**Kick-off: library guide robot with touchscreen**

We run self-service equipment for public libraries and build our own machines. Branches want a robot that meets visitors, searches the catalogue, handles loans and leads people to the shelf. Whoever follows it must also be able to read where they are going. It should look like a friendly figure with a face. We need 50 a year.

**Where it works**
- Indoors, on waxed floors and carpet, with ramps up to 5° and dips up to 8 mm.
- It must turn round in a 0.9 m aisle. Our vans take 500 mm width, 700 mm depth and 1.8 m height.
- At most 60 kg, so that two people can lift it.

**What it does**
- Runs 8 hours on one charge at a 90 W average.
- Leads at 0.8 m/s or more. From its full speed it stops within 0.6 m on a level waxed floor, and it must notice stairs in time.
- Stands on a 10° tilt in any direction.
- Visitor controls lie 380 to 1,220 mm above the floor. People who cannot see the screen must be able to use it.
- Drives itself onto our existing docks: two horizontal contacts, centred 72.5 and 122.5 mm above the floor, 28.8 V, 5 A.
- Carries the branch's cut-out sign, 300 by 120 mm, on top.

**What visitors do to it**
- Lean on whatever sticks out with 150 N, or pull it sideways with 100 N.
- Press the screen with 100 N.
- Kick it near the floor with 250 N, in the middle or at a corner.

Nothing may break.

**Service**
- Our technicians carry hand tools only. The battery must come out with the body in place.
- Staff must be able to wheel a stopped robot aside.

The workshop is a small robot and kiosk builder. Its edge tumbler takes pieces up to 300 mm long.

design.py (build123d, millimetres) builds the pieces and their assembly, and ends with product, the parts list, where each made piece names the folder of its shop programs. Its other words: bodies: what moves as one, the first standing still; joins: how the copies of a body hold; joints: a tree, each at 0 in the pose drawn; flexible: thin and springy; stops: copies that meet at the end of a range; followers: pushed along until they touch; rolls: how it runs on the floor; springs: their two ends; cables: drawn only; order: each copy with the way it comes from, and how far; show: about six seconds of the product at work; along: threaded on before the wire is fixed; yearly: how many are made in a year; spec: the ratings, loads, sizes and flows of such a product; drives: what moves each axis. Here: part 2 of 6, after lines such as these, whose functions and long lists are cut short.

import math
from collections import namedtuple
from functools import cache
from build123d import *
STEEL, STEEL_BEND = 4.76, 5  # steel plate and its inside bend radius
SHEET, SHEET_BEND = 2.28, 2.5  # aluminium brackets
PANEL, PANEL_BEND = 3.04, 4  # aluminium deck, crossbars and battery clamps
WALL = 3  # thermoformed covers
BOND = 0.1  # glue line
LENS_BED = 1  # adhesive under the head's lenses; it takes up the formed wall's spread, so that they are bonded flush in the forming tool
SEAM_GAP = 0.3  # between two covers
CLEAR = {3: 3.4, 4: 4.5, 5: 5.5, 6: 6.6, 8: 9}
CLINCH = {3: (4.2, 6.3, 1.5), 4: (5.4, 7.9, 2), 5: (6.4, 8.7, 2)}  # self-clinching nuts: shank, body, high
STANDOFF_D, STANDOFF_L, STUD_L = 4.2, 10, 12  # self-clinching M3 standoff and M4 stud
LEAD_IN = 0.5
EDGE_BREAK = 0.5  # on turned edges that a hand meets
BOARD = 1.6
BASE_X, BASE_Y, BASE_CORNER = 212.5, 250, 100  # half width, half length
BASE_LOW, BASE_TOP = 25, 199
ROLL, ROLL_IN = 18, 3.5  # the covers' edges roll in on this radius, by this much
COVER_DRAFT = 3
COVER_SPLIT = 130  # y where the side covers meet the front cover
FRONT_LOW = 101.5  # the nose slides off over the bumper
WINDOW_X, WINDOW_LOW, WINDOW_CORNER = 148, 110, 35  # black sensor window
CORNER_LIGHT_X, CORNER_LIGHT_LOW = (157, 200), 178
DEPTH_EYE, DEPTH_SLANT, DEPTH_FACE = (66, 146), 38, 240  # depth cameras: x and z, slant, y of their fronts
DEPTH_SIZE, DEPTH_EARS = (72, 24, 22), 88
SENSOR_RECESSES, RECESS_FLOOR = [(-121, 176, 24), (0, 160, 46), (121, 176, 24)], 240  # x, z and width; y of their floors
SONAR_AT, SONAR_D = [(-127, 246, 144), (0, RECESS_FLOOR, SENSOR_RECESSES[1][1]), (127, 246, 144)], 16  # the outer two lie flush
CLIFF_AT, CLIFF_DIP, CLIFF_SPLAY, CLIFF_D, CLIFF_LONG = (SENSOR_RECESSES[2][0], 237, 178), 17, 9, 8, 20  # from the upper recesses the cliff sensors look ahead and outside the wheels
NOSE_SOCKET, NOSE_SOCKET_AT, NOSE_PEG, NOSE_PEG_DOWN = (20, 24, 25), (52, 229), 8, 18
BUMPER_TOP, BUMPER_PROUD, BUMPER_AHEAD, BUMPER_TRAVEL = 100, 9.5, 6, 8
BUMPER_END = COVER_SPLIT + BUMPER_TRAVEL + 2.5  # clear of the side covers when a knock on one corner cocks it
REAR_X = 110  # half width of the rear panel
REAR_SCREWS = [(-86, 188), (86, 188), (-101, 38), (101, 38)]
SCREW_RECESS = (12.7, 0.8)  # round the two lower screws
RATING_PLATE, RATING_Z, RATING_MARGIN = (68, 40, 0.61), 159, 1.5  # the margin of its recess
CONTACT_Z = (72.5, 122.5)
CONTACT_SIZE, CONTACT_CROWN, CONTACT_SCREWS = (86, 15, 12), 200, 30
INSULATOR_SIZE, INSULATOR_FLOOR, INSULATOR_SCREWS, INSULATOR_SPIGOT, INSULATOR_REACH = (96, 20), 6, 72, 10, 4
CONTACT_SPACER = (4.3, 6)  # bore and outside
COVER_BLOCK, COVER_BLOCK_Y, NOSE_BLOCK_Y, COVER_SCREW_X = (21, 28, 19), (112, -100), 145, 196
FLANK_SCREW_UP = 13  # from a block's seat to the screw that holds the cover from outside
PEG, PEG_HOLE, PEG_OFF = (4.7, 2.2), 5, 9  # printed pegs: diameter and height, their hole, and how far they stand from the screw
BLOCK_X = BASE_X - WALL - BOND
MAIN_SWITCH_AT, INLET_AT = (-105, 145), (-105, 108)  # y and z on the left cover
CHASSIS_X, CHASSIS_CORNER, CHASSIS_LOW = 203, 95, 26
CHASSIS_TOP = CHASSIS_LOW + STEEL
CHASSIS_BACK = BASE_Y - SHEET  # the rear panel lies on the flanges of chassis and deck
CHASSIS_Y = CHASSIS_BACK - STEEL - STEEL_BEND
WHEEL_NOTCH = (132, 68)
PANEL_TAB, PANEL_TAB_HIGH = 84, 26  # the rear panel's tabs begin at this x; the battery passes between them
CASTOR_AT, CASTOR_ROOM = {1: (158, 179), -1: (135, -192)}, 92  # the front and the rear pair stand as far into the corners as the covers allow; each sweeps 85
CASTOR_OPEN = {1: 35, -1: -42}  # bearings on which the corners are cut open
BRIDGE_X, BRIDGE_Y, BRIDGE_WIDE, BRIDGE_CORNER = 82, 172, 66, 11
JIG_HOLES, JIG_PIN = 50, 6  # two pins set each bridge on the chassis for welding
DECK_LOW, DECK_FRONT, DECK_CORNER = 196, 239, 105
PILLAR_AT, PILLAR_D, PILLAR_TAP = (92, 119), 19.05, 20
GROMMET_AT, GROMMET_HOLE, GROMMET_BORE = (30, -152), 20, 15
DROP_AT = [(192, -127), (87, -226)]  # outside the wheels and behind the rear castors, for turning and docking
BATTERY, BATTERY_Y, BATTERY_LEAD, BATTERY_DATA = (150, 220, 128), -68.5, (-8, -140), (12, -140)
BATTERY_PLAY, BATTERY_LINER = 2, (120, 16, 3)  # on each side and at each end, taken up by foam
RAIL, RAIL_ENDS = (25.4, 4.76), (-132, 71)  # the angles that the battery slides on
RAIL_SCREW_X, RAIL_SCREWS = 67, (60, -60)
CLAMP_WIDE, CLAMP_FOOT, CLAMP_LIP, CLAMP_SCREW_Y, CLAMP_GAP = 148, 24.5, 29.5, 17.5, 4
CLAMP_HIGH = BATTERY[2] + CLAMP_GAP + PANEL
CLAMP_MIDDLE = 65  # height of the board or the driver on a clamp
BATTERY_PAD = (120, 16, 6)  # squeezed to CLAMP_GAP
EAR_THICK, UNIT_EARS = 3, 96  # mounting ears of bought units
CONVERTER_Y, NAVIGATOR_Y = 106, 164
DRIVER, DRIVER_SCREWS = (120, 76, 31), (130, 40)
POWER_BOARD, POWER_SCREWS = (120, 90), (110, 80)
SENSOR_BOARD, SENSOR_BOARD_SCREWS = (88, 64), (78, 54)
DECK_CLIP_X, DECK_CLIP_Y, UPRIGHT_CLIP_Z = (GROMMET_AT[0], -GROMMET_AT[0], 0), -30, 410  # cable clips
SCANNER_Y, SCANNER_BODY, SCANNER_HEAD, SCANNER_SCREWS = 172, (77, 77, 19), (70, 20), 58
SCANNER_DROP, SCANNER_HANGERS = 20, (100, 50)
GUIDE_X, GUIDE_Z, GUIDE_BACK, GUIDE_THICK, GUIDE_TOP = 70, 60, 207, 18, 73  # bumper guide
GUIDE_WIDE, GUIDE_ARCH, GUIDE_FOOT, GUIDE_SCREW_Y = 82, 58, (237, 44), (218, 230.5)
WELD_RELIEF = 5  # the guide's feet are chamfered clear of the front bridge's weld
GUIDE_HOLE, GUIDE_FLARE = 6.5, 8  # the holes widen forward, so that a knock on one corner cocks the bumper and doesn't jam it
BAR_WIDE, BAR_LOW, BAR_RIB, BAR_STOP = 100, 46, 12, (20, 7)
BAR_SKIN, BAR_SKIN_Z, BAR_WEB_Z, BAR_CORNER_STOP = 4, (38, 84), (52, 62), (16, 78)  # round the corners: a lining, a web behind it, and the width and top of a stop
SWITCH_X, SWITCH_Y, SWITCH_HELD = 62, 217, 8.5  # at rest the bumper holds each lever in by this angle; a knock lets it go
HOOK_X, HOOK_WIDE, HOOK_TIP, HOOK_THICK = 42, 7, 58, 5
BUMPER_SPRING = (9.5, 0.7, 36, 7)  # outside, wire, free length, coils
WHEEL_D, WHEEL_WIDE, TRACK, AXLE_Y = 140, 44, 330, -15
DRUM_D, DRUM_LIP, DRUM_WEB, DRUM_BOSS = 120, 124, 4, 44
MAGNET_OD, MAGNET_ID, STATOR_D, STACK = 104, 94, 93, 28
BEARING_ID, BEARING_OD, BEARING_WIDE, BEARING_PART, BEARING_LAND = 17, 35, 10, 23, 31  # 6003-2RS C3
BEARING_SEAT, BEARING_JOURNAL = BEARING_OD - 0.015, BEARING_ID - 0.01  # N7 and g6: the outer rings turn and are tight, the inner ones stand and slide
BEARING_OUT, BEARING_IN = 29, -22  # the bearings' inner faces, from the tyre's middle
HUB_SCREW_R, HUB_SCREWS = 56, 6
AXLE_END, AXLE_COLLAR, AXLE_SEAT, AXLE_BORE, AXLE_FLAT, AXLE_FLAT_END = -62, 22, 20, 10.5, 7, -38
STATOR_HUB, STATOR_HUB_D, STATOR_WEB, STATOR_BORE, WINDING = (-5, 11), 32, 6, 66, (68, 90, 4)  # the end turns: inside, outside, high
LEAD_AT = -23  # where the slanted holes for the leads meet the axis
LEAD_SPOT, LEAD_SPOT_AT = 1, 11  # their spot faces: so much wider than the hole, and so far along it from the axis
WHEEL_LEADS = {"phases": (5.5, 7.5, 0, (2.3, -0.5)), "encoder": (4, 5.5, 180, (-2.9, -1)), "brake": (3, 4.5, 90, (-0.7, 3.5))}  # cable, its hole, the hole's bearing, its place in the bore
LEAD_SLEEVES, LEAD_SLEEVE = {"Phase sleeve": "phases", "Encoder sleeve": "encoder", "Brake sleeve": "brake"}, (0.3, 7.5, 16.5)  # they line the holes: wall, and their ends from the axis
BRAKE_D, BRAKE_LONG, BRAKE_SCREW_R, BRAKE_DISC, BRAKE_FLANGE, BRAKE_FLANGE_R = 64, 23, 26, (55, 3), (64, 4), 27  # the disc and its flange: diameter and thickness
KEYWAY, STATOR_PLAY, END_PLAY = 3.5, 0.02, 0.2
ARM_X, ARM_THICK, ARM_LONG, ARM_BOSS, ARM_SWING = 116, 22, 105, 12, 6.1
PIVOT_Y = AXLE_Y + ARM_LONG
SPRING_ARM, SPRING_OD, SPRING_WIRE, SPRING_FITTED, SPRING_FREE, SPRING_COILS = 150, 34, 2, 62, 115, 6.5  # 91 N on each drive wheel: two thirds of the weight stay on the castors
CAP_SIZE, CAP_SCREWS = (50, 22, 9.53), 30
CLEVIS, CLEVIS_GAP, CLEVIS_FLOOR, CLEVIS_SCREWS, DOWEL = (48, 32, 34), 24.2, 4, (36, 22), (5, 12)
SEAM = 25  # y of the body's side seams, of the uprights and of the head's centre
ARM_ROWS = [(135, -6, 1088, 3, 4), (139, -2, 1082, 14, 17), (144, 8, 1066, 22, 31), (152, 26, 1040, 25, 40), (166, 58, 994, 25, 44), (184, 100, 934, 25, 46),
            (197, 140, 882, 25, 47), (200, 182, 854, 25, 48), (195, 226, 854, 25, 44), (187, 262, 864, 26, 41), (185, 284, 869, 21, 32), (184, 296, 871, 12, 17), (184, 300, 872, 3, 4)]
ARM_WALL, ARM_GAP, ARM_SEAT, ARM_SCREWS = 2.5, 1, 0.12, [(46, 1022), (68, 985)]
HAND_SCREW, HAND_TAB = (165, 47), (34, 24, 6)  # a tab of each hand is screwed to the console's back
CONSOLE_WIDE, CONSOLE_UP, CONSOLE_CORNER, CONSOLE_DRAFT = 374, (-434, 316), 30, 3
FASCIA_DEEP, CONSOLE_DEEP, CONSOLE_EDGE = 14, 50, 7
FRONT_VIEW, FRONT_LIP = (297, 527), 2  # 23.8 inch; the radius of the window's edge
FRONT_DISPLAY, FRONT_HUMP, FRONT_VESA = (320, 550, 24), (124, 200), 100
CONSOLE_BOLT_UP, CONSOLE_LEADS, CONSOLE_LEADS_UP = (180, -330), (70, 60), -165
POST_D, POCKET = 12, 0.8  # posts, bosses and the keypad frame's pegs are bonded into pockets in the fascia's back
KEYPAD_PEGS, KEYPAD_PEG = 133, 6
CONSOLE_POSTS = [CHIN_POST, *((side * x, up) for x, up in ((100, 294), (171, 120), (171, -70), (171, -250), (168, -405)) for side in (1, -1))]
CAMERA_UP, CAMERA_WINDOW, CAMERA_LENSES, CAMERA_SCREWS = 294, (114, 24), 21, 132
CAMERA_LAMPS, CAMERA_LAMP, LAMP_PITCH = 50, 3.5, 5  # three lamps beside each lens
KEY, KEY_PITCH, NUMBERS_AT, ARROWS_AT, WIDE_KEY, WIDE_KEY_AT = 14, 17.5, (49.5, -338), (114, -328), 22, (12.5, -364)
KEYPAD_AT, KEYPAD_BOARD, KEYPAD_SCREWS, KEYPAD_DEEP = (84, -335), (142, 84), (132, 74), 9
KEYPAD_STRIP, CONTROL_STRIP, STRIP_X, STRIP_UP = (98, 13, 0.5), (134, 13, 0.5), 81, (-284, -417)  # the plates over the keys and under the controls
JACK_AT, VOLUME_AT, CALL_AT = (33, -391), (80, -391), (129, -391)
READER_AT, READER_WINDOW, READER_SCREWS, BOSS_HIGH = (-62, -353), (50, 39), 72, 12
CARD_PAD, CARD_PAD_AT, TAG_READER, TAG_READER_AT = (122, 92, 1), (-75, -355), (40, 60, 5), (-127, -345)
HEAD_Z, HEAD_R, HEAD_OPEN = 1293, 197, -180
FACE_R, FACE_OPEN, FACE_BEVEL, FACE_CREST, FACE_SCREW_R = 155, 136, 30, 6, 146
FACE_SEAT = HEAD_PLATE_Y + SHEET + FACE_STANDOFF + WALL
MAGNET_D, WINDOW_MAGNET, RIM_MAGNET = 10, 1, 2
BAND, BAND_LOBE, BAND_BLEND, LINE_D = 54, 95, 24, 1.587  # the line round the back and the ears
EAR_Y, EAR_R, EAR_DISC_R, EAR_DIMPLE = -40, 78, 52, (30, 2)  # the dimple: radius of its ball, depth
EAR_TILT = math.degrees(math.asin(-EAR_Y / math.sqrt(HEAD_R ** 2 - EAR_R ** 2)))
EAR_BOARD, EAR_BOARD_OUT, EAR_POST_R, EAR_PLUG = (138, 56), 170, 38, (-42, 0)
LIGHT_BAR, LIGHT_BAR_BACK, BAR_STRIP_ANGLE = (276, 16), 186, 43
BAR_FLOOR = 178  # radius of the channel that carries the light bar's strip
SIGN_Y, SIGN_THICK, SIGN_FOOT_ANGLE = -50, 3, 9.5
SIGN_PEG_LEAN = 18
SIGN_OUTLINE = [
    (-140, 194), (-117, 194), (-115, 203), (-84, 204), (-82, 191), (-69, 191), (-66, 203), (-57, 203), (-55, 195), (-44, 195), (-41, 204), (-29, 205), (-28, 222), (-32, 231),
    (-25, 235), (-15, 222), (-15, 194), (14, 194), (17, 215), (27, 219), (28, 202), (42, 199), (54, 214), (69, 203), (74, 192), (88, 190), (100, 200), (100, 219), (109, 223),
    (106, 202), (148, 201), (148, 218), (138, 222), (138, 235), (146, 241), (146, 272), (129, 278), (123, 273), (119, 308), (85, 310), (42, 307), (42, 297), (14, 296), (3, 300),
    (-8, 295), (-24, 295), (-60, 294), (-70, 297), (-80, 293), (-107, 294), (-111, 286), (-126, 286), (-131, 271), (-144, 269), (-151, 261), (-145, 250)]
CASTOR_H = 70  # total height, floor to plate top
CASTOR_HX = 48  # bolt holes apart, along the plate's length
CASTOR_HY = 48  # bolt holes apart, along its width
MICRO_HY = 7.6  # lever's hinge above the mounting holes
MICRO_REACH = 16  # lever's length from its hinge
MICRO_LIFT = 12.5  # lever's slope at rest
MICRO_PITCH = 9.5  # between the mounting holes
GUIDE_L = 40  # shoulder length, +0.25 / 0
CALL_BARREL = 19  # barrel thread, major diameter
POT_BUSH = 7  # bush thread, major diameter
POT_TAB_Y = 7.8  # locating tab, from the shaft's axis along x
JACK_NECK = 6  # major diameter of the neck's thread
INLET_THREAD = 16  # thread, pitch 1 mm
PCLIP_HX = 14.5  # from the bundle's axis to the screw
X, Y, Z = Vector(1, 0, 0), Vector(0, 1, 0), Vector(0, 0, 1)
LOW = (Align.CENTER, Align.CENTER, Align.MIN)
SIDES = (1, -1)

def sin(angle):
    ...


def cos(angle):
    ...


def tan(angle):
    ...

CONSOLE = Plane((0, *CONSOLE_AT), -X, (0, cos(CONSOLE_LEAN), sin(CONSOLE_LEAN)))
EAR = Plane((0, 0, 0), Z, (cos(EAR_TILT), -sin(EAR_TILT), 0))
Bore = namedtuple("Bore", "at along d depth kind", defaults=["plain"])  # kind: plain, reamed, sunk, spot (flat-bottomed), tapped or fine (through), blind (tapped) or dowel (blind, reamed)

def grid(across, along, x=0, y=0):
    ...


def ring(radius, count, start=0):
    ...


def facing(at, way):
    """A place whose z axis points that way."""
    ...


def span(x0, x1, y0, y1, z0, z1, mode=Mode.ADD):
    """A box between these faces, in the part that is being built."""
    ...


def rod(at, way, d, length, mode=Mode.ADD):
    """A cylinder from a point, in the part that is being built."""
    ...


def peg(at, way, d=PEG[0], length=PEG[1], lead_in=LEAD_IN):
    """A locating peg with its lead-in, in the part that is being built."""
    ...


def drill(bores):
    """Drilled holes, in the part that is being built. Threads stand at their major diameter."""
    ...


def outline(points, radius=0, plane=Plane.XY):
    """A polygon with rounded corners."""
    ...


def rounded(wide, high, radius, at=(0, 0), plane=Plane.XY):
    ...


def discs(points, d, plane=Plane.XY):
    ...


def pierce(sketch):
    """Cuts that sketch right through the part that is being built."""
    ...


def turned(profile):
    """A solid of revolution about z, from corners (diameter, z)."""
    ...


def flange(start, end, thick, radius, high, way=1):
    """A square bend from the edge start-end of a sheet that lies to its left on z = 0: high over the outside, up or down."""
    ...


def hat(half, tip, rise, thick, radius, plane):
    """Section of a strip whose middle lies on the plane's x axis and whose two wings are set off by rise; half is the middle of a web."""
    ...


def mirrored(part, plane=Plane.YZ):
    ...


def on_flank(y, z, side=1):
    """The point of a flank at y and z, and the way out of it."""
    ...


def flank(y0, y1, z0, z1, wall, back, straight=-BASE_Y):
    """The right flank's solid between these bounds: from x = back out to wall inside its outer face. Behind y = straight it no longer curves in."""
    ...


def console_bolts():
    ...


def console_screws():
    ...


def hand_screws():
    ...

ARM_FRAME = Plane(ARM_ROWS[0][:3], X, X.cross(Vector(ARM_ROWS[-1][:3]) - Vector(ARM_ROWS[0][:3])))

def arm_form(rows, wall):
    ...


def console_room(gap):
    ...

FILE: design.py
@cache
def placed_arm():
    with BuildPart() as hollow:
        add(arm_form(ARM_ROWS[2:-2], ARM_WALL))
        add(flank(-45, 135, 905, 1105, -ARM_GAP - ARM_WALL, 60, SEAM), mode=Mode.SUBTRACT)
        add(console_room(SEAM_GAP + ARM_WALL), mode=Mode.SUBTRACT)
    with BuildPart() as arm:
        add(arm_form(ARM_ROWS, 0))
        add(flank(-45, 135, 905, 1105, -ARM_GAP, 60, SEAM), mode=Mode.SUBTRACT)  # the rear shell slides in under the shoulder
        add(console_room(SEAM_GAP), mode=Mode.SUBTRACT)
        add(hollow.part.solids().sort_by(SortBy.VOLUME)[-1], mode=Mode.SUBTRACT)
        wide, high, thick = HAND_TAB
        tab = CONSOLE.offset(-CONSOLE_DEEP - BOND / 2)
        extrude(rounded(wide, high, 5, (9 - HAND_SCREW[0] - wide / 2, HAND_SCREW[1]), tab), BOND / 2 - thick)
        rod(tab.from_local_coords((-HAND_SCREW[0], HAND_SCREW[1], 1)), -tab.z_dir, CLEAR[5] + 1, thick + 2, Mode.SUBTRACT)
        for y, z in ARM_SCREWS:
            at, normal = on_flank(y, z)
            rod(at, normal, 16, 16)  # screw boss
            rod(at, normal, 6, 13, Mode.SUBTRACT)
        at, normal = on_flank(SEAM + 1, 1045)
        rod(at - normal, normal, 10, 8, Mode.SUBTRACT)  # lets the powder out
    return arm.part


def make_right_arm():
    with BuildPart() as arm:
        add(placed_arm().transform_shape(ARM_FRAME.forward_transform))
    return arm.part


def make_left_arm():
    return mirrored(make_right_arm())


# Console


def pan(rim, floor, wall, past=0):
    """A drafted pan with its rim and its floor at these depths, wall inside its outer face."""
    way = math.copysign(1, floor - rim)
    grow = past * tan(CONSOLE_DRAFT) - wall
    with BuildPart() as form:
        plan = rounded(CONSOLE_WIDE + 2 * grow, CONSOLE_UP[1] - CONSOLE_UP[0] + 2 * grow, CONSOLE_CORNER + grow, (0, sum(CONSOLE_UP) / 2), Plane.XY.offset(rim - way * past))
        extrude(plan, way * (abs(floor - rim) + past - wall), taper=CONSOLE_DRAFT)
        fillet(form.edges().group_by(Axis.Z)[-1 if way > 0 else 0], CONSOLE_EDGE - wall)
    return form.part


def pan_blank(rim, floor):
    with BuildPart() as blank:
        add(pan(rim, floor, 0))
        add(pan(rim, floor, WALL, 5), mode=Mode.SUBTRACT)
    return blank.part


def key_places():
    """The number keys, the five arrow keys and the two wide keys."""
    numbers = [(NUMBERS_AT[0] + i * KEY_PITCH, NUMBERS_AT[1] + j * KEY_PITCH) for j in (1.5, 0.5, -0.5, -1.5) for i in (-1, 0, 1)]
    arrows = [(ARROWS_AT[0] + x, ARROWS_AT[1] + y) for x, y in [(0, 0), *ring(KEY_PITCH, 4)]]
    return numbers, arrows, [(ARROWS_AT[0] + side * WIDE_KEY_AT[0], WIDE_KEY_AT[1]) for side in SIDES]


def keys(play, plane=Plane.XY):
    numbers, arrows, wide = key_places()
    with BuildSketch(plane) as sketch:
        with Locations(*numbers):
            RectangleRounded(KEY - play, KEY - play, 2.5)
        with Locations(*arrows):
            Circle((KEY - play) / 2)
        with Locations(*wide):
            RectangleRounded(WIDE_KEY - play, KEY - play, 2.5)
    return sketch.sketch


def fascia_openings():
    with BuildSketch() as openings:
        RectangleRounded(*FRONT_VIEW, 4)
        with Locations((0, CAMERA_UP)):
            RectangleRounded(*CAMERA_WINDOW, 4)
        with Locations(READER_AT):
            RectangleRounded(*READER_WINDOW, 2.5)
        add(keys(0))
        for at, d in ((JACK_AT, JACK_NECK + 0.2), (VOLUME_AT, POT_BUSH + 0.3), ((VOLUME_AT[0] + POT_TAB_Y, VOLUME_AT[1]), 3.6), (CALL_AT, CALL_BARREL + 0.2)):
            with Locations(at):
                Circle(d / 2)
    return openings.sketch


def module_bosses():
    return [(x + side * apart / 2, up) for (x, up), apart in (((0, CAMERA_UP), CAMERA_SCREWS), (READER_AT, READER_SCREWS)) for side in SIDES]


def fascia_pockets():
    """Middle and diameter of each."""
    return [*((at, POST_D + 0.3) for at in CONSOLE_POSTS + module_bosses()), *(((KEYPAD_AT[0] + side * KEYPAD_PEGS / 2, KEYPAD_AT[1]), KEYPAD_PEG + 0.3) for side in SIDES)]


def make_fascia():
    with BuildPart() as fascia:
        add(pan_blank(-FASCIA_DEEP, 0))
        pierce(fascia_openings())
        fillet(fascia.faces().filter_by(Plane.XY).sort_by(Axis.Z)[-1].inner_wires().sort_by(SortBy.LENGTH)[-1].edges(), FRONT_LIP)
        for at, d in fascia_pockets():
            rod((*at, -WALL), Z, d, POCKET, Mode.SUBTRACT)
    return fascia.part


def tray_bores():
    holes = [(console_bolts() + console_screws() + hand_screws(), CLEAR[5], "plain"), (grid(FRONT_VESA, FRONT_VESA), 10, "plain"), (CONSOLE_POSTS, CLEAR[3], "sunk")]
    return [Bore((*at, -CONSOLE_DEEP), Z, d, WALL + 1, kind) for points, d, kind in holes for at in points]


def tray_window():
    return rounded(*CONSOLE_LEADS, 10, (0, CONSOLE_LEADS_UP))


def make_console_tray():
    with BuildPart() as tray:
        add(pan_blank(-FASCIA_DEEP - SEAM_GAP, -CONSOLE_DEEP))
        pierce(tray_window())
        drill(tray_bores())
    return tray.part


def make_camera_window():
    with BuildPart() as window:
        extrude(rounded(CAMERA_WINDOW[0] - 2 * BOND, CAMERA_WINDOW[1] - 2 * BOND, 4 - BOND), WALL)
        pierce(discs([(side * CAMERA_LENSES / 2, 0) for side in SIDES], 11.4))
        pierce(discs([(side * 46, 0) for side in SIDES], 3))  # microphone ports
        for side in SIDES:
            pierce(rounded(CAMERA_LAMP + 1, 2 * LAMP_PITCH + CAMERA_LAMP + 1, 0.5, (side * CAMERA_LAMPS / 2, 0)))
    return window.part


def make_card_pad():
    with BuildPart() as pad:
        extrude(rounded(*CARD_PAD[:2], 3), CARD_PAD[2])
        pierce(rounded(*READER_WINDOW, 2.5, (READER_AT[0] - CARD_PAD_AT[0], READER_AT[1] - CARD_PAD_AT[1])))
    return pad.part


def fascia_strip(size):
    with BuildPart() as strip:
        extrude(rounded(*size[:2], 1), size[2])
    return strip.part


def make_keypad_strip():
    return fascia_strip(KEYPAD_STRIP)


def make_control_strip():
    return fascia_strip(CONTROL_STRIP)


# Head, built about its centre


def ball(radius):
    """A sphere whose poles lie along y and whose seam runs under the head."""
    with BuildPart() as part:
        with Locations(Plane((0, 0, 0), -Z, Y)):
            Sphere(radius)
    return part.part


def face_form(wall):
    """What the head's front encloses: the ball, cut off to a crest, a bevel and the window's seat."""
    seat, edge = FACE_SEAT - wall, FACE_R + SEAM_GAP + wall * tan(FACE_BEVEL / 2)
    with BuildPart() as form:
        with BuildSketch(Plane((0, 0, 0), -Z, X)) as profile:
            Circle(HEAD_R - wall)
            Polygon((0, -20), (250, -20), (250, seat + (250 - edge) * tan(FACE_BEVEL)), (edge, seat), (0, seat), align=None, mode=Mode.INTERSECT)
            fillet(profile.vertices().sort_by(Axis.Y)[-1], FACE_CREST - wall)
        revolve(axis=Axis.Y)
    return form.part


@cache
def head_blank(half):
    with BuildPart() as blank:
        add(face_form(0) if half > 0 else ball(HEAD_R))
        span(-250, 250, half * SEAM_GAP / 2, half * 250, HEAD_OPEN, 250, Mode.INTERSECT)
        add(face_form(WALL) if half > 0 else ball(HEAD_R - WALL), mode=Mode.SUBTRACT)
    return blank.part


def line_paths():
    """The line of the band, as arcs on the head: above and below the light bar, round each ear, and the blends between them."""
    band, lobe, blend = (math.degrees(math.asin(size / HEAD_R)) for size in (BAND, BAND_LOBE, BAND_BLEND))
    on_head = lambda up, round_z: (Vector(cos(up), 0, sin(up)) * HEAD_R).rotate(Axis.Z, round_z)
    toward = lambda start, aim: start.rotate(Axis((0, 0, 0), start.cross(aim)), blend)
    bearing = -EAR_TILT - math.degrees(math.acos(cos(lobe + blend) / cos(band + blend)))
    centre, start = on_head(band + blend, bearing), on_head(band, bearing)
    end = toward(centre, EAR.z_dir)
    flipped = lambda at, side, up: Vector(side * at.X, at.Y, up * at.Z)
    arcs = [[flipped(start, 1, up), on_head(up * band, -90), flipped(start, -1, up)] for up in SIDES]
    arcs += [[flipped(at, side, up) for at in (start, toward(centre, start + end), end)] for side in SIDES for up in SIDES]
    arcs += [[flipped(end, side, 1), flipped(on_head(0, lobe - EAR_TILT), side, 1), flipped(end, side, -1)] for side in SIDES]
    return [Edge.make_three_point_arc(*points) for points in arcs]


def engrave_lines():
    path = Wire(line_paths())
    with BuildPart(mode=Mode.PRIVATE) as groove:
        with BuildSketch(Plane(path @ 0, path @ 0, path % 0)):
            Circle(LINE_D / 2)
        sweep(path=path)
    add(groove.part, mode=Mode.SUBTRACT)


def ear_opening(play=0):
    return discs([(EAR_Y, 0)], 2 * (EAR_R - play), Plane.YZ)


def light_bar_slot(play=0):
    with BuildSketch(Plane.XZ) as slot:
        SlotOverall(LIGHT_BAR[0] - 2 * play, LIGHT_BAR[1] - 2 * play)
    return slot.sketch


def sign_peg(turn=0):
    """The way out of the head along the peg of a sign's foot."""
    return Vector(0, -sin(SIGN_PEG_LEAN), cos(SIGN_PEG_LEAN)).rotate(Axis.Y, turn)


def head_dome_bores():
    return [Bore(out * HEAD_R, -out, PEG_HOLE, WALL + 1) for side in SIDES for out in [sign_peg(side * SIGN_FOOT_ANGLE)]]


def make_head_dome():
    with BuildPart() as dome:
        add(head_blank(-1))
        pierce(ear_opening())
        pierce(light_bar_slot())
        engrave_lines()
        drill(head_dome_bores())
    return dome.part


def face_opening():
    return discs([(0, 0)], 2 * FACE_OPEN, Plane.XZ)


def face_rim_bores():
    holes = [(45, CLEAR[3], "sunk"), (0, MAGNET_D + 0.2, "plain")]  # screws and magnets
    return [Bore((x, FACE_SEAT, z), -Y, d, WALL + 1, kind) for start, d, kind in holes for x, z in ring(FACE_SCREW_R, 4, start)]


def make_face_rim():
    with BuildPart() as rim:
        add(head_blank(1))
        pierce(ear_opening())
        pierce(face_opening())
        engrave_lines()
        drill(face_rim_bores())
    return rim.part


def make_face_window():
    with BuildPart() as window:
        Cylinder(FACE_R, WALL, align=LOW)
    return window.part


def make_light_bar():
    with BuildPart() as flange:
        add(ball(HEAD_R - WALL - LENS_BED))
        extrude(rounded(LIGHT_BAR[0] + 8, LIGHT_BAR[1] + 10, 6, plane=Plane.XZ), 250, mode=Mode.INTERSECT)
    with BuildPart() as lens:
        add(ball(HEAD_R))
        extrude(light_bar_slot(2 * BOND), 250, mode=Mode.INTERSECT)
        add(flange.part)
        Cylinder(LIGHT_BAR_BACK, 60, mode=Mode.SUBTRACT)
    return lens.part


def make_bar_channel():
    """Clasps the light bar's flange and turns the strip's LEDs to it."""
    seat, lip, edge = LIGHT_BAR_BACK - BOND, LIGHT_BAR_BACK + 3, LIGHT_BAR[1] / 2 + 5.3
    half = [(BAR_FLOOR, edge - 3), (seat, edge - 3), (seat, edge), (lip, edge), (lip, edge + 1.5), (BAR_FLOOR - 2, edge + 1.5)]
    with BuildPart() as channel:
        revolve(outline([*half, *((r, -z) for r, z in half[::-1])], plane=Plane.XZ), Axis.Z, 2 * BAR_STRIP_ANGLE)
        rod((BAR_FLOOR + 1, 8, 0), -X, 5, 5, Mode.SUBTRACT)  # for the lead
    return channel.part


def on_ear_axis(part):
    """A right ear's piece in its own frame, whose z axis points out of the ear."""
    with BuildPart() as own:
        add(part.transform_shape(EAR.forward_transform))
    return own.part


def ear_round(radius):
    return discs([(0, 0)], 2 * radius, EAR)


@cache
def make_ear_ring():
    with BuildPart() as flange:
        add(ball(HEAD_R - WALL - LENS_BED))
        extrude(ear_round(EAR_R + 8), 250, mode=Mode.INTERSECT)
    with BuildPart() as lens:
        add(ball(HEAD_R))
        extrude(ear_opening(2 * BOND), 250, mode=Mode.INTERSECT)
        add(flange.part)
        add(ball(HEAD_R - WALL - LENS_BED - 2), mode=Mode.SUBTRACT)
        extrude(ear_round(EAR_DISC_R - 5), 250, mode=Mode.SUBTRACT)
        extrude(discs([(0, 0)], 2 * EAR_DISC_R, EAR.offset(ear_seat())), 30, mode=Mode.SUBTRACT)  # the disc's seat
    return on_ear_axis(lens.part)


def ear_seat():
    return math.sqrt(HEAD_R ** 2 - EAR_DISC_R ** 2) - 2.5


@cache
def make_ear_disc():
    with BuildPart() as ear:
        Sphere(HEAD_R)
        rod(Z * ear_seat(), Z, 2 * EAR_DISC_R - SEAM_GAP, 20, Mode.INTERSECT)
        with BuildPart(mode=Mode.SUBTRACT):
            Sphere(HEAD_R - 2.5)
            Cylinder(EAR_DISC_R - 7, 2 * (HEAD_R - 2.5 - EAR_DIMPLE[1]), mode=Mode.INTERSECT)
        with Locations((0, 0, HEAD_R + EAR_DIMPLE[0] - EAR_DIMPLE[1])):
            Sphere(EAR_DIMPLE[0], mode=Mode.SUBTRACT)
        for x, y in ring(EAR_POST_R, 3):  # posts for the board
            rod((x, y, EAR_BOARD_OUT + BOARD), Z, 8, 20.5)
            rod((x, y, EAR_BOARD_OUT), Z, 2.3, 13, Mode.SUBTRACT)
    return ear.part


def make_sign():
    with BuildPart() as sign:
        extrude(outline(SIGN_OUTLINE, 2), SIGN_THICK)
    return sign.part


@cache
def make_sign_foot():
    with BuildPart() as foot:
        sections = [rounded(wide, deep, 2, (0, SIGN_Y - deep / 2), Plane.XY.offset(z)) for z, wide, deep in ((175, 16, 26), (205, 22, 22), (266, 44, 5))]
        loft(sections, ruled=True)
        add(ball(HEAD_R + BOND), mode=Mode.SUBTRACT)
        peg(sign_peg() * (HEAD_R + 2), -sign_peg(), length=WALL + 2)
    return foot.part


# Base covers


def skirt(corners, rolled, low, high, inset):
    """A solid on that plan, inset from it, whose rolled corners are round and whose edges roll in towards low and high."""
    past = ROLL - math.sqrt(ROLL ** 2 - (ROLL - ROLL_IN) ** 2)
    with BuildPart() as form:
        with BuildSketch(Plane.XY.offset(low - past + inset)) as plan:
            Polygon(*corners, align=None)
            fillet([plan.vertices().sort_by_distance(corners[k])[0] for k in rolled], BASE_CORNER)
            if inset:
                offset(amount=-inset, kind=Kind.INTERSECTION)
        extrude(amount=high - low + 2 * past - 2 * inset)
        fillet(form.edges().group_by(Axis.Z)[0] + form.edges().group_by(Axis.Z)[-1], ROLL - inset)
    return form.part


def side_cover_form(inset):
    back = lambda x: (x, -BASE_Y + (x - REAR_X) * tan(COVER_DRAFT))
    return skirt([back(REAR_X - 40), back(BASE_X), (BASE_X, COVER_SPLIT + 30), (REAR_X - 40, COVER_SPLIT + 30)], [1], BASE_LOW, BASE_TOP, inset)


def front_form(inset, low=FRONT_LOW - 20, high=BASE_TOP, ahead=0):
    side = lambda way, y: (way * (BASE_X - (y - COVER_SPLIT) * tan(COVER_DRAFT)), y + ahead)
    return skirt([side(1, COVER_SPLIT - 45), side(1, BASE_Y), side(-1, BASE_Y), side(-1, COVER_SPLIT - 45)], [1, 2], low, high, inset)


def bumper_form(inset):
    return front_form(inset - BUMPER_PROUD, BASE_LOW + 5, BUMPER_TOP - 8, BUMPER_AHEAD)


def side_blocks(side):
    """The blocks on chassis and deck that a side cover is screwed to: x points out, z away from the seat."""
    return [Location(Plane((side * BLOCK_X, y, z), X * side, up)) for y in COVER_BLOCK_Y for z, up in ((CHASSIS_TOP, Z), (DECK_LOW, -Z))]


def flank_screws(blocks, out):
    """The covers' screws go in from the sides, so that the base opens under the finished body."""
    return [block * facing((out, 0, FLANK_SCREW_UP), X) for block in blocks]


def cover_bores(blocks):
    return [Bore(at.position, -at.z_axis.direction, CLEAR[3], WALL + 1, "sunk") for at in flank_screws(blocks, WALL + BOND)]


@cache
def make_right_cover():
    with BuildPart() as cover:
        add(side_cover_form(0))
        span(REAR_X + SEAM_GAP, 300, -300, COVER_SPLIT - SEAM_GAP, BASE_LOW, BASE_TOP, Mode.INTERSECT)
        add(side_cover_form(WALL), mode=Mode.SUBTRACT)
        drill(cover_bores(side_blocks(1)))
    return cover.part


def left_cover_bores():
    return [Bore((-BASE_X, *at), X, d, WALL + 1) for at, d in ((MAIN_SWITCH_AT, CALL_BARREL + 0.5), (INLET_AT, INLET_THREAD + 0.5))]


def make_left_cover():
    with BuildPart() as cover:
        mirror(make_right_cover(), Plane.YZ)
        drill(left_cover_bores())
    return cover.part


def front_cover_blank():
    with BuildPart() as blank:
        add(front_form(0))
        span(-300, 300, COVER_SPLIT, 300, FRONT_LOW, BASE_TOP, Mode.INTERSECT)
        add(front_form(WALL), mode=Mode.SUBTRACT)
    return blank.part


def sensor_window(grow=0):
    return rounded(2 * (WINDOW_X + grow), 200 + 2 * grow, WINDOW_CORNER + grow, (0, WINDOW_LOW + 100), Plane.XZ.offset(-BASE_Y))


def corner_light_notch(side, grow=0):
    return rounded(CORNER_LIGHT_X[1] - CORNER_LIGHT_X[0] + 2 * grow, 60 + 2 * grow, 7 + grow, (side * sum(CORNER_LIGHT_X) / 2, CORNER_LIGHT_LOW + 30), Plane.XZ.offset(-BASE_Y))


def make_front_cover():
    with BuildPart() as cover:
        add(front_cover_blank())
        pierce(sensor_window())
        for side in SIDES:
            pierce(corner_light_notch(side))
        drill(cover_bores(nose_blocks()))
    return cover.part


def make_bumper():
    with BuildPart() as bumper:
        add(bumper_form(0))
        span(-300, 300, BUMPER_END, 300, BASE_LOW, BUMPER_TOP, Mode.INTERSECT)
        add(bumper_form(WALL), mode=Mode.SUBTRACT)
    return bumper.part


def inlay(opening, flange_opening, deep):
    """What fills an opening of the front cover, with a bonding flange behind it."""
    with BuildPart() as flange:
        add(front_form(WALL + BOND))
        extrude(flange_opening, 100, mode=Mode.INTERSECT)
        span(-300, 300, 0, 300, 0, DECK_LOW - 5, Mode.INTERSECT)
    with BuildPart() as part:
        add(front_form(0))
        extrude(opening, 100, both=True, mode=Mode.INTERSECT)
        span(-300, 300, 0, 300, 0, BASE_TOP, Mode.INTERSECT)
        add(front_form(WALL + 0.5), mode=Mode.SUBTRACT)
        add(front_form(ROLL_IN + WALL + 0.5, high=BASE_TOP + 30), mode=Mode.SUBTRACT)
        add(flange.part)
        add(front_form(deep), mode=Mode.SUBTRACT)
    return part.part


def make_right_corner_lens():
    with BuildPart() as lens:
        add(inlay(corner_light_notch(1, -SEAM_GAP), corner_light_notch(1, 1.5), WALL + 2.5))
        span(CORNER_LIGHT_X[0], BASE_X, COVER_SPLIT, BASE_Y - 62, 0, DECK_LOW - 4.5, Mode.SUBTRACT)  # squares the flange's end
    return lens.part


def make_left_corner_lens():
    return mirrored(make_right_corner_lens())


def depth_camera_plane(side):
    return Plane((side * DEPTH_EYE[0], DEPTH_FACE, DEPTH_EYE[1]), (side * cos(DEPTH_SLANT), 0, sin(DEPTH_SLANT)), Y)


def cliff_sensor(side):
    """Its lens, and the way that it looks."""
    return Vector(side * CLIFF_AT[0], *CLIFF_AT[1:]), Vector(side * sin(CLIFF_SPLAY) * cos(CLIFF_DIP), cos(CLIFF_SPLAY) * cos(CLIFF_DIP), -sin(CLIFF_DIP))


def make_sensor_fascia():
    wide, high, deep = DEPTH_SIZE
    behind = BASE_Y - WALL - 1.5
    with BuildPart() as fascia:
        add(inlay(sensor_window(-SEAM_GAP), sensor_window(6), WALL + 2.5))
        for side in SIDES:
            plane = depth_camera_plane(side)
            extrude(rounded(wide + 8, high + 8, 8, plane=plane), behind + 1 - DEPTH_FACE)
            loft([rounded(wide - 4, high - 4, 4, plane=plane.offset(-1)), rounded(wide + 8, high + 8, 8, plane=plane.offset(12))], mode=Mode.SUBTRACT)
            for end in SIDES:  # screw bosses
                at = plane.from_local_coords((end * DEPTH_EARS / 2, 0, 2 - deep / 2))
                rod(at, Y, 9, behind + 1 - at.Y)
                rod(at, Y, 2.3, 11, Mode.SUBTRACT)
            peg((side * NOSE_SOCKET_AT[0], behind, DECK_LOW - NOSE_PEG_DOWN), -Y, NOSE_PEG, NOSE_SOCKET[1], 2)
        for x, z, mouth in SENSOR_RECESSES:
            plane = Plane((x, RECESS_FLOOR, z), X, Y)
            extrude(rounded(mouth + 4, 26, 6, plane=plane.offset(-8)), behind + 8.5 - RECESS_FLOOR)
            loft([rounded(mouth - 5, 19, 5, plane=plane), rounded(mouth + 2, 24, 5, plane=plane.offset(12))], mode=Mode.SUBTRACT)
        for at in SONAR_AT[::2]:
            with BuildPart():
                rod(Vector(at) - Y * 8, Y, SONAR_D + 8, 20)
                add(front_form(1), mode=Mode.INTERSECT)
            rod(at, Y, SONAR_D + 2, 20, Mode.SUBTRACT)
        for at in SONAR_AT:
            rod(Vector(at) + Y, -Y, SONAR_D, 12, Mode.SUBTRACT)
        for at, look in map(cliff_sensor, SIDES):
            rod(at - look * 8, look, CLIFF_D + 6, 7)
            rod(at, look, CLIFF_D + 2, 6, Mode.SUBTRACT)
            rod(at, -look, CLIFF_D, 9, Mode.SUBTRACT)
    return fascia.part


def rating_recess():
    return rounded(RATING_PLATE[0] + 2 * RATING_MARGIN, RATING_PLATE[1] + 2 * RATING_MARGIN, 2 + RATING_MARGIN, (0, RATING_Z), Plane.XY.offset(SHEET))


def make_rear_panel():
    with BuildPart() as panel:
        extrude(rounded(2 * REAR_X, BASE_TOP - BASE_LOW, 1.5, (0, (BASE_TOP + BASE_LOW) / 2)), SHEET)
        pierce(discs(REAR_SCREWS, CLEAR[4]))
        extrude(discs(REAR_SCREWS[2:], SCREW_RECESS[0], Plane.XY.offset(SHEET)), -SCREW_RECESS[1], mode=Mode.SUBTRACT)
        extrude(rating_recess(), -SCREW_RECESS[1], mode=Mode.SUBTRACT)
        pierce(discs([(side * CONTACT_SCREWS / 2, z) for z in CONTACT_Z for side in SIDES], INSULATOR_SPIGOT + 0.5))
        pierce(discs([(side * INSULATOR_SCREWS / 2, z) for z in CONTACT_Z for side in SIDES], CLEAR[3]))
    return panel.part


def make_rating_plate():
    with BuildPart() as plate:
        extrude(rounded(*RATING_PLATE[:2], 2), RATING_PLATE[2])
    return plate.part

def crowned(wide, deep, base):
    """The plan of a charging contact: flat on base, crowned to deep."""
    with BuildSketch(Plane.XZ) as plan:
        with Locations((0, deep - CONTACT_CROWN)):
            Circle(CONTACT_CROWN)
        with Locations((0, base)):
            Rectangle(wide, 40, align=(Align.CENTER, Align.MIN), mode=Mode.INTERSECT)
    return plan.sketch


@cache
def make_insulator():
    with BuildPart() as insulator:
        extrude(crowned(INSULATOR_SIZE[0], INSULATOR_FLOOR + CONTACT_SIZE[2] - 1, 0), INSULATOR_SIZE[1] / 2, both=True)
        span(-CONTACT_SIZE[0] / 2 - 0.25, CONTACT_SIZE[0] / 2 + 0.25, -CONTACT_SIZE[1] / 2 - 0.25, CONTACT_SIZE[1] / 2 + 0.25, INSULATOR_FLOOR, 30, Mode.SUBTRACT)
        for side in SIDES:
            rod((side * CONTACT_SCREWS / 2, 0, 0), -Z, INSULATOR_SPIGOT, INSULATOR_REACH)
            rod((side * CONTACT_SCREWS / 2, 0, -INSULATOR_REACH), Z, CONTACT_SPACER[1] + 0.4, 12, Mode.SUBTRACT)
            rod((side * INSULATOR_SCREWS / 2, 0, 0), Z, 4, INSULATOR_FLOOR - 1, Mode.SUBTRACT)
    return insulator.part


def contact_bores():
    return [Bore((side * CONTACT_SCREWS / 2, 0, 0), Z, 4, 6.5, "blind") for side in SIDES]


@cache
def make_charging_contact():
    with BuildPart() as contact:
        extrude(crowned(CONTACT_SIZE[0], CONTACT_SIZE[2], 0), CONTACT_SIZE[1] / 2, both=True)
        drill(contact_bores())
    return contact.part


# Chassis


def through(points, thread, thick, kind="tapped"):
    """Tapped holes through a sheet that lies on z = 0."""
    return [Bore((x, y, thick), -Z, thread, thick + 1, kind) for x, y in points]


def seats(points, d, top, thick=None):
    """Holes through a sheet that are drilled, not cut: for self-clinching fasteners, or too small for the laser."""
    return [Bore((x, y, top), -Z, d, (thick or top) + 1) for x, y in points]


def castors():
    return [(side * x, y) for x, y in CASTOR_AT.values() for side in SIDES]


def floor_plan():
    """Each corner is cut open round its castor."""
    with BuildSketch() as plan:
        RectangleRounded(2 * CHASSIS_X, 2 * CHASSIS_Y, CHASSIS_CORNER)
        for end, bearing in CASTOR_OPEN.items():
            for side in SIDES:
                x, y = side * CASTOR_AT[end][0], CASTOR_AT[end][1]
                SlotCenterPoint((x + side * CASTOR_ROOM * cos(bearing), y + CASTOR_ROOM * sin(bearing)), (x, y), CASTOR_ROOM, mode=Mode.SUBTRACT)
        slanted = [edge for edge in plan.edges().filter_by(GeomType.LINE) if 0.1 < abs((edge % 0).X) < 0.9]
        fillet([edge.vertices().sort_by_distance((0, 0, 0))[-1] for edge in slanted], 3)
    return plan.sketch


def pillars():
    return grid(2 * PILLAR_AT[0], 2 * PILLAR_AT[1])


def cover_screws():
    return [(side * COVER_SCREW_X, y) for side in SIDES for y in COVER_BLOCK_Y]


def block_pegs(blocks):
    return [tuple((block * Pos(COVER_SCREW_X - BLOCK_X, end * PEG_OFF, 0)).position)[:2] for block in blocks for end in SIDES]


def cover_pegs():
    return block_pegs(side_blocks(1)[::2] + side_blocks(-1)[::2])


def nose_blocks():
    """The blocks that hold the ends of the front cover to the deck."""
    x = BLOCK_X - (NOSE_BLOCK_Y - COVER_SPLIT) * tan(COVER_DRAFT)
    return [Location(Plane((side * x, NOSE_BLOCK_Y, DECK_LOW), (side * cos(COVER_DRAFT), sin(COVER_DRAFT), 0), -Z)) for side in SIDES]


def nose_screws():
    return [tuple((block * Pos(COVER_SCREW_X - BLOCK_X, 0, 0)).position)[:2] for block in nose_blocks()]


def drop_sensors():
    return [(side * x, y) for x, y in DROP_AT for side in SIDES]


def rail_screws():
    return [(side * RAIL_SCREW_X, sum(RAIL_ENDS) / 2 + y) for side in SIDES for y in RAIL_SCREWS]


def clamp_y(end):
    """The inner face of the front (1) or the rear (-1) battery clamp."""
    return BATTERY_Y + end * (BATTERY[1] / 2 + BATTERY_PLAY)


def clamp_screws(end):
    return [(side * RAIL_SCREW_X, clamp_y(end) + end * CLAMP_SCREW_Y) for side in SIDES]


def unit_ears(y=0):
    return [(side * UNIT_EARS / 2, y) for side in SIDES]


def clevis_screws():
    return [at for side in SIDES for at in grid(*CLEVIS_SCREWS, side * ARM_X, PIVOT_Y)]


def clevis_dowels():
    return [(side * ARM_X + end * CLEVIS_SCREWS[0] / 2, PIVOT_Y) for side in SIDES for end in SIDES]


def jig_holes(y=0):
    return [(side * JIG_HOLES / 2, y) for side in SIDES]


def guide_screws():
    return [(side * GUIDE_X, y) for side in SIDES for y in GUIDE_SCREW_Y]


def spring_axes():
    return [(side * ARM_X, PIVOT_Y - SPRING_ARM) for side in SIDES]


def chassis_bores():
    bores = through(rail_screws() + clamp_screws(1) + unit_ears(CONVERTER_Y), 4, STEEL) + through(drop_sensors(), 8, STEEL, "fine") + seats(cover_screws() + guide_screws(), CLEAR[4], STEEL)
    bores += through(clevis_dowels(), DOWEL[0], STEEL, "reamed")
    return bores + [Bore((x, -CHASSIS_BACK, z - CHASSIS_LOW), Y, 4, STEEL + 1, "tapped") for x, z in REAR_SCREWS[2:]]


def make_chassis():
    corner = CHASSIS_X - CHASSIS_CORNER
    with BuildPart() as chassis:
        extrude(floor_plan(), STEEL)
        for side in SIDES:
            pierce(rounded(200, 2 * WHEEL_NOTCH[1], 8, (side * (WHEEL_NOTCH[0] + 100), AXLE_Y)))
        pierce(discs(jig_holes(BRIDGE_Y) + jig_holes(-BRIDGE_Y), JIG_PIN))
        pierce(discs(cover_pegs(), PEG_HOLE))
        pierce(discs(pillars(), CLEAR[8]))
        pierce(discs(clevis_screws(), CLEAR[5]))
        pierce(discs(unit_ears(NAVIGATOR_Y) + clamp_screws(-1), 6))  # for screw tips
        pierce(discs(grid(2 * ARM_X, CAP_SCREWS, 0, AXLE_Y), 8))  # for the key that frees a wheel
        for start, end in ((-corner, -PANEL_TAB), (PANEL_TAB, corner)):
            add(flange((start, -CHASSIS_Y), (end, -CHASSIS_Y), STEEL, STEEL_BEND, PANEL_TAB_HIGH))
        drill(chassis_bores())
    return chassis.part


def bridge_bores(end):
    return through([(x, y - end * BRIDGE_Y) for x, y in (unit_ears(NAVIGATOR_Y) if end > 0 else clamp_screws(-1))], 4, STEEL)


def castor_bridge(end):
    x, y = CASTOR_AT[end]
    rise, ahead = CASTOR_H - CHASSIS_TOP, y - end * BRIDGE_Y
    with BuildPart() as bridge:
        extrude(hat(BRIDGE_X, x, rise, STEEL, STEEL_BEND, Plane.XZ), BRIDGE_WIDE / 2, both=True)
        for side in SIDES:  # a pad for each castor
            extrude(rounded(BRIDGE_WIDE, BRIDGE_WIDE, BRIDGE_CORNER, (side * x, ahead), Plane.XY.offset(rise)), STEEL)
            pierce(discs(grid(CASTOR_HX, CASTOR_HY, side * x, ahead), CLEAR[6]))
        pierce(discs(jig_holes(), JIG_PIN))
        drill(bridge_bores(end))
    return bridge.part


def make_front_bridge():
    return castor_bridge(1)


def make_rear_bridge():
    return castor_bridge(-1)


def rail_bores():
    """From the middle of the rail's inner corner. They are alike at both ends, so that it fits either side."""
    x, clamp = RAIL_SCREW_X - BATTERY[0] / 2 - BATTERY_PLAY, clamp_screws(1)[0][1] - sum(RAIL_ENDS) / 2
    return [Bore((x, end * y, 0), -Z, CLEAR[4], RAIL[1] + 1, kind) for end in SIDES for y, kind in ((RAIL_SCREWS[0], "sunk"), (clamp, "plain"))]


def rail_section():
    leg, wall = RAIL
    return [(0, 0), (0, leg - wall), (wall, leg - wall), (wall, -wall), (wall - leg, -wall), (wall - leg, 0)]


@cache
def make_battery_rail():
    with BuildPart() as rail:
        extrude(outline(rail_section(), plane=Plane.XZ), (RAIL_ENDS[1] - RAIL_ENDS[0]) / 2, both=True)
        drill(rail_bores())
    return rail.part


@cache
def make_battery_pad():
    with BuildPart() as pad:
        extrude(rounded(*BATTERY_PAD[:2], 3), BATTERY_PAD[2])
    return pad.part


@cache
def make_battery_liner():
    with BuildPart() as liner:
        extrude(rounded(*BATTERY_LINER[:2], 3), BATTERY_LINER[2])
    return liner.part


def clamp_bores():
    return seats(grid(*DRIVER_SCREWS, 0, CLAMP_MIDDLE), 4, PANEL) + seats(grid(*POWER_SCREWS, 0, CLAMP_MIDDLE), STANDOFF_D, PANEL)


@cache
def make_battery_clamp():
    """Its web lies against the battery, on z = 0; y runs up from its foot. One carries the motor driver, the other the power board."""
    half, bend = CLAMP_WIDE / 2, PANEL + PANEL_BEND
    with BuildPart() as clamp:
        span(-half, half, bend, CLAMP_HIGH - bend, 0, PANEL)
        add(flange((-half, bend), (half, bend), PANEL, PANEL_BEND, CLAMP_FOOT))
        add(flange((half, CLAMP_HIGH - bend), (-half, CLAMP_HIGH - bend), PANEL, PANEL_BEND, CLAMP_LIP, -1))
        for side in SIDES:
            rod((side * RAIL_SCREW_X, -1, CLAMP_SCREW_Y), Y, CLEAR[4], PANEL + 2, Mode.SUBTRACT)
        drill(clamp_bores())
    return clamp.part


def pillar_bores():
    return [Bore((0, 0, 0), Z, 8, PILLAR_TAP, "blind"), Bore((0, 0, DECK_LOW - CHASSIS_TOP), -Z, 8, PILLAR_TAP, "blind")]


def pillar_profile():
    long = DECK_LOW - CHASSIS_TOP
    return [(0, 0), (PILLAR_D - 1, 0), (PILLAR_D, 0.5), (PILLAR_D, long - 0.5), (PILLAR_D - 1, long), (0, long)]


@cache
def make_pillar():
    with BuildPart() as pillar:
        add(turned(pillar_profile()))
        drill(pillar_bores())
    return pillar.part


def scanner_hangers():
    return grid(*SCANNER_HANGERS, 0, SCANNER_Y)


def nose_sockets():
    return [(side * NOSE_SOCKET_AT[0], NOSE_SOCKET_AT[1]) for side in SIDES]


def grommets():
    return [(side * GROMMET_AT[0], GROMMET_AT[1]) for side in SIDES]


def deck_clip_screws():
    return [(x + math.copysign(PCLIP_HX, x), DECK_CLIP_Y) for x in DECK_CLIP_X]


def deck_bores():
    return seats(scanner_hangers(), CLINCH[4][0], PANEL) + seats(deck_clip_screws(), CLINCH[5][0], PANEL) + [Bore((x, -CHASSIS_BACK, z - DECK_LOW), Y, CLINCH[4][0], PANEL + 1) for x, z in REAR_SCREWS[:2]]


def make_deck():
    with BuildPart() as deck:
        back, half = PANEL + PANEL_BEND - CHASSIS_BACK, CHASSIS_X - DECK_CORNER
        extrude(rounded(2 * CHASSIS_X, DECK_FRONT - back, DECK_CORNER, (0, (DECK_FRONT + back) / 2)), PANEL)
        pierce(discs([(0, SCANNER_Y)], SCANNER_HEAD[0] + 4))
        pierce(discs(pillars(), CLEAR[8]))
        pierce(discs(grommets(), GROMMET_HOLE))
        pierce(discs(cover_screws() + nose_screws() + nose_sockets() + spring_axes(), CLEAR[4]))
        pierce(discs(cover_pegs() + block_pegs(nose_blocks()) + [(x, y - PEG_OFF) for x, y in nose_sockets()], PEG_HOLE))
        add(flange((-half, back), (half, back), PANEL, PANEL_BEND, 21, -1))
        drill(deck_bores())
    return deck.part


def scanner_shelf_bores():
    return seats(grid(*SENSOR_BOARD_SCREWS), STANDOFF_D, SHEET)


def make_scanner_shelf():
    with BuildPart() as shelf:
        extrude(rounded(SCANNER_HANGERS[0] + 16, 72, 6), SHEET)
        pierce(discs(grid(*SCANNER_HANGERS), CLEAR[4]))
        pierce(discs(grid(SCANNER_SCREWS, SCANNER_SCREWS), CLEAR[3]))
        drill(scanner_shelf_bores())
    return shelf.part


@cache
def make_cover_block():
    deep, wide, high = COVER_BLOCK
    with BuildPart() as block:
        extrude(outline([(-deep, 0), (-3.5, 0), (0, 7), (0, high), (-9, high), (-deep, high - 5)], plane=Plane.XZ), wide / 2, both=True)
        rod((COVER_SCREW_X - BLOCK_X, 0, 0), Z, 5, 11, Mode.SUBTRACT)
        rod((0, 0, FLANK_SCREW_UP), -X, 4, 8.5, Mode.SUBTRACT)
        for end in SIDES:
            peg((COVER_SCREW_X - BLOCK_X, end * PEG_OFF, 0), -Z)
    return block.part


@cache
def make_nose_socket():
    """Hangs under the deck, on z = 0, and takes a peg of the nose."""
    wide, deep, high = NOSE_SOCKET
    mouth = (0, DECK_FRONT - NOSE_SOCKET_AT[1], -NOSE_PEG_DOWN)
    with BuildPart() as block:
        span(-wide / 2, wide / 2, mouth[1] - deep, mouth[1], -high, 0)
        rod((0, 0, 0), -Z, 5, 11, Mode.SUBTRACT)
        rod(mouth, -Y, NOSE_PEG + 0.6, deep, Mode.SUBTRACT)
        with Locations(facing(mouth, -Y)):
            Cone(NOSE_PEG / 2 + 1.3, NOSE_PEG / 2 + 0.3, 1, align=LOW, mode=Mode.SUBTRACT)
        peg((0, -PEG_OFF, 0), Z)
    return block.part


def switch_screws():
    return [(side * SWITCH_X + end * MICRO_PITCH / 2, SWITCH_Y) for side in SIDES for end in SIDES]


def make_bumper_guide():
    front = GUIDE_BACK + GUIDE_THICK
    with BuildPart() as guide:
        span(-GUIDE_WIDE, GUIDE_WIDE, GUIDE_BACK, front, CHASSIS_TOP, GUIDE_TOP)
        for side in SIDES:
            span(side * GUIDE_ARCH, side * GUIDE_WIDE, front, GUIDE_FOOT[0], CHASSIS_TOP, GUIDE_FOOT[1])
            holes = [rounded(wide, GUIDE_HOLE, GUIDE_HOLE / 2 - 0.1, (side * GUIDE_X, GUIDE_Z), Plane.XZ.offset(-y)) for wide, y in ((GUIDE_HOLE, GUIDE_BACK), (GUIDE_FLARE, front))]
            loft(holes, ruled=True, mode=Mode.SUBTRACT)
        chamfer(guide.edges().filter_by(Axis.X).group_by(Axis.Z)[0].sort_by(Axis.Y)[0], WELD_RELIEF)
        pierce(rounded(2 * GUIDE_ARCH, 44, 6, (0, CHASSIS_TOP), Plane.XZ))
        for x, y in guide_screws():
            rod((x, y, CHASSIS_TOP), Z, 5, 10, Mode.SUBTRACT)
        for x, y in switch_screws():
            rod((x, y, GUIDE_TOP), -Z, 1.7, 8, Mode.SUBTRACT)
    return guide.part


def make_bumper_bar():
    back, front = GUIDE_BACK + GUIDE_L, BASE_Y + BUMPER_AHEAD + BUMPER_PROUD - WALL - BOND
    lever = SWITCH_Y - MICRO_HY - MICRO_REACH * sin(MICRO_LIFT - SWITCH_HELD) - 0.15
    hook = [(HOOK_X, back), (HOOK_X, lever - HOOK_THICK), (HOOK_TIP, lever - HOOK_THICK), (HOOK_TIP, lever), (HOOK_X + HOOK_WIDE, lever), (HOOK_X + HOOK_WIDE, back)]
    with BuildPart() as bar:
        add(bumper_form(WALL + BOND))  # it lines the bumper from end to end
        span(-300, 300, BUMPER_END + 2, 300, *BAR_SKIN_Z, Mode.INTERSECT)
        with BuildPart(mode=Mode.SUBTRACT):
            add(bumper_form(WALL + BOND + BAR_SKIN))
            span(-300, 300, 0, 300, *BAR_WEB_Z, Mode.SUBTRACT)
        add(bumper_form(WALL + BOND + front - back), mode=Mode.SUBTRACT)
        for x, y in castors()[:2]:  # at the end of the stroke each corner stops on the edge of the front bridge
            with BuildPart():
                span(x - BAR_CORNER_STOP[0] / 2, x + BAR_CORNER_STOP[0] / 2, y + BRIDGE_WIDE / 2 + BUMPER_TRAVEL, front, BAR_WEB_Z[0], BAR_CORNER_STOP[1])
                add(bumper_form(WALL + BOND + 1), mode=Mode.INTERSECT)
        span(-BAR_WIDE, BAR_WIDE, back, front - 1, BAR_LOW, GUIDE_TOP + 8)
        span(10 - GUIDE_X, GUIDE_X - 10, back - BAR_RIB, back, BAR_LOW, GUIDE_TOP)  # between the pins it is a deep channel, which takes a kick
        span(15 - GUIDE_X, GUIDE_X - 15, back - BAR_RIB, front - 7, BAR_LOW + 7, GUIDE_TOP - 7, Mode.SUBTRACT)  # open to the rear: the bumper is backed all over
        for side in SIDES:
            span(side * (GUIDE_X - BAR_STOP[0] / 2), side * (GUIDE_X + BAR_STOP[0] / 2), GUIDE_BACK + GUIDE_THICK + BUMPER_TRAVEL, back, BAR_LOW, BAR_LOW + BAR_STOP[1])  # end stop
            extrude(outline([(side * x, y) for x, y in hook], plane=Plane.XY.offset(GUIDE_TOP + 1)), 7)  # holds a switch's lever in
            rod((side * GUIDE_X, back, GUIDE_Z), Y, 6, 13, Mode.SUBTRACT)
    return bar.part


def coil(outer, wire, length):
    """A coil spring as fitted, by its envelope."""
    with BuildPart() as spring:
        Cylinder(outer / 2, length, align=LOW)
        Cylinder(outer / 2 - wire, length, align=LOW, mode=Mode.SUBTRACT)
    return spring.part


@cache
def make_bumper_spring():
    return coil(*BUMPER_SPRING[:2], GUIDE_L - GUIDE_THICK)


# Drive wheels, about z with the tyre's middle at 0 and the outer side at +z


def drum_profile():
    half, web, seat, recess = WHEEL_WIDE / 2, BEARING_OUT + DRUM_WEB, BEARING_OUT + BEARING_WIDE, BRAKE_FLANGE[0] + 0.1
    lip, face = half + 3, seat + 2
    return [(MAGNET_OD + 1, -half), (DRUM_D - 2, -half), (DRUM_D, 1 - half), (DRUM_D, half), (DRUM_LIP - 2 * EDGE_BREAK, half), (DRUM_LIP, half + EDGE_BREAK),
            (DRUM_LIP, lip - EDGE_BREAK), (DRUM_LIP - 2 * EDGE_BREAK, lip), (MAGNET_OD + 4, lip), (MAGNET_OD + 2, web - EDGE_BREAK), (MAGNET_OD + 2 - 2 * EDGE_BREAK, web), (DRUM_BOSS, web),
            (DRUM_BOSS, seat + 1), (DRUM_BOSS - 2, face), (BEARING_LAND + 2 * EDGE_BREAK, face), (BEARING_LAND, face - EDGE_BREAK),
            (BEARING_LAND, seat), (BEARING_SEAT, seat), (BEARING_SEAT, BEARING_OUT + LEAD_IN), (BEARING_OD + 1, BEARING_OUT),
            (recess, BEARING_OUT), (recess, BEARING_OUT - 1), (MAGNET_OD - 4, BEARING_OUT - 1), (MAGNET_OD - 4, STACK / 2), (MAGNET_OD, STACK / 2), (MAGNET_OD, 0.5 - half)]


def drum_bores():
    flange = seats(ring(BRAKE_FLANGE_R, 4), CLEAR[4], BEARING_OUT + DRUM_WEB, DRUM_WEB)
    return [*(Bore((x, y, BEARING_IN), Z, 4, 10, "blind") for x, y in ring(HUB_SCREW_R, HUB_SCREWS)), *flange]


@cache
def make_wheel_drum():
    with BuildPart() as drum:
        add(turned(drum_profile()))
        drill(drum_bores())
    return drum.part


def hub_cover_profile():
    web, seat, spigot = BEARING_IN - DRUM_WEB, BEARING_IN - BEARING_WIDE, MAGNET_OD - 0.05
    return [(BEARING_LAND, seat - 3), (DRUM_BOSS - 2, seat - 3), (DRUM_BOSS, seat - 2), (DRUM_BOSS, web), (DRUM_D, web), (DRUM_D, BEARING_IN), (spigot, BEARING_IN), (spigot, BEARING_IN + 2.5),
            (spigot - 1, BEARING_IN + 3), (MAGNET_OD - 8, BEARING_IN + 3), (MAGNET_OD - 8, BEARING_IN), (BEARING_OD + 1, BEARING_IN), (BEARING_SEAT, BEARING_IN - LEAD_IN), (BEARING_SEAT, seat), (BEARING_LAND, seat)]


def hub_cover_bores():
    return [Bore((x, y, BEARING_IN - DRUM_WEB), Z, CLEAR[4], DRUM_WEB + 1) for x, y in ring(HUB_SCREW_R, HUB_SCREWS)]


@cache
def make_hub_cover():
    with BuildPart() as cover:
        add(turned(hub_cover_profile()))
        drill(hub_cover_bores())
    return cover.part


def axle_profile():
    tip, collar = BEARING_OUT + BEARING_WIDE + 1, BEARING_IN + END_PLAY
    seat, stub, land = AXLE_SEAT - STATOR_PLAY, BEARING_ID - 0.05, BEARING_IN - BEARING_WIDE - 1
    return [(0, AXLE_END), (stub - 1, AXLE_END), (stub, AXLE_END + LEAD_IN), (stub, land - LEAD_IN), (BEARING_JOURNAL, land), (BEARING_JOURNAL, collar), (AXLE_COLLAR, collar), (AXLE_COLLAR, STATOR_HUB[0]),
            (seat, STATOR_HUB[0]), (seat, BEARING_OUT - 0.3), (seat - 0.6, BEARING_OUT), (BEARING_JOURNAL, BEARING_OUT), (BEARING_JOURNAL, tip - LEAD_IN), (BEARING_JOURNAL - 1, tip), (0, tip)]


def lead_hole(name):
    """Where a lead's slanted hole leaves the axle's axis, and the way out."""
    bearing = WHEEL_LEADS[name][2]
    return Z * LEAD_AT, Vector(cos(bearing), sin(bearing), 1).normalized()


def lead_sleeve(name):
    hole, (wall, low, high) = WHEEL_LEADS[name][1], LEAD_SLEEVE
    return sleeve(hole - 2 * wall, hole, low, high)


def axle_spot_faces():
    """A flat for each slanted hole, square to its drill."""
    return [Bore(at + out * AXLE_COLLAR, -out, WHEEL_LEADS[name][1] + LEAD_SPOT, AXLE_COLLAR - LEAD_SPOT_AT, "spot") for name in WHEEL_LEADS for at, out in [lead_hole(name)]]
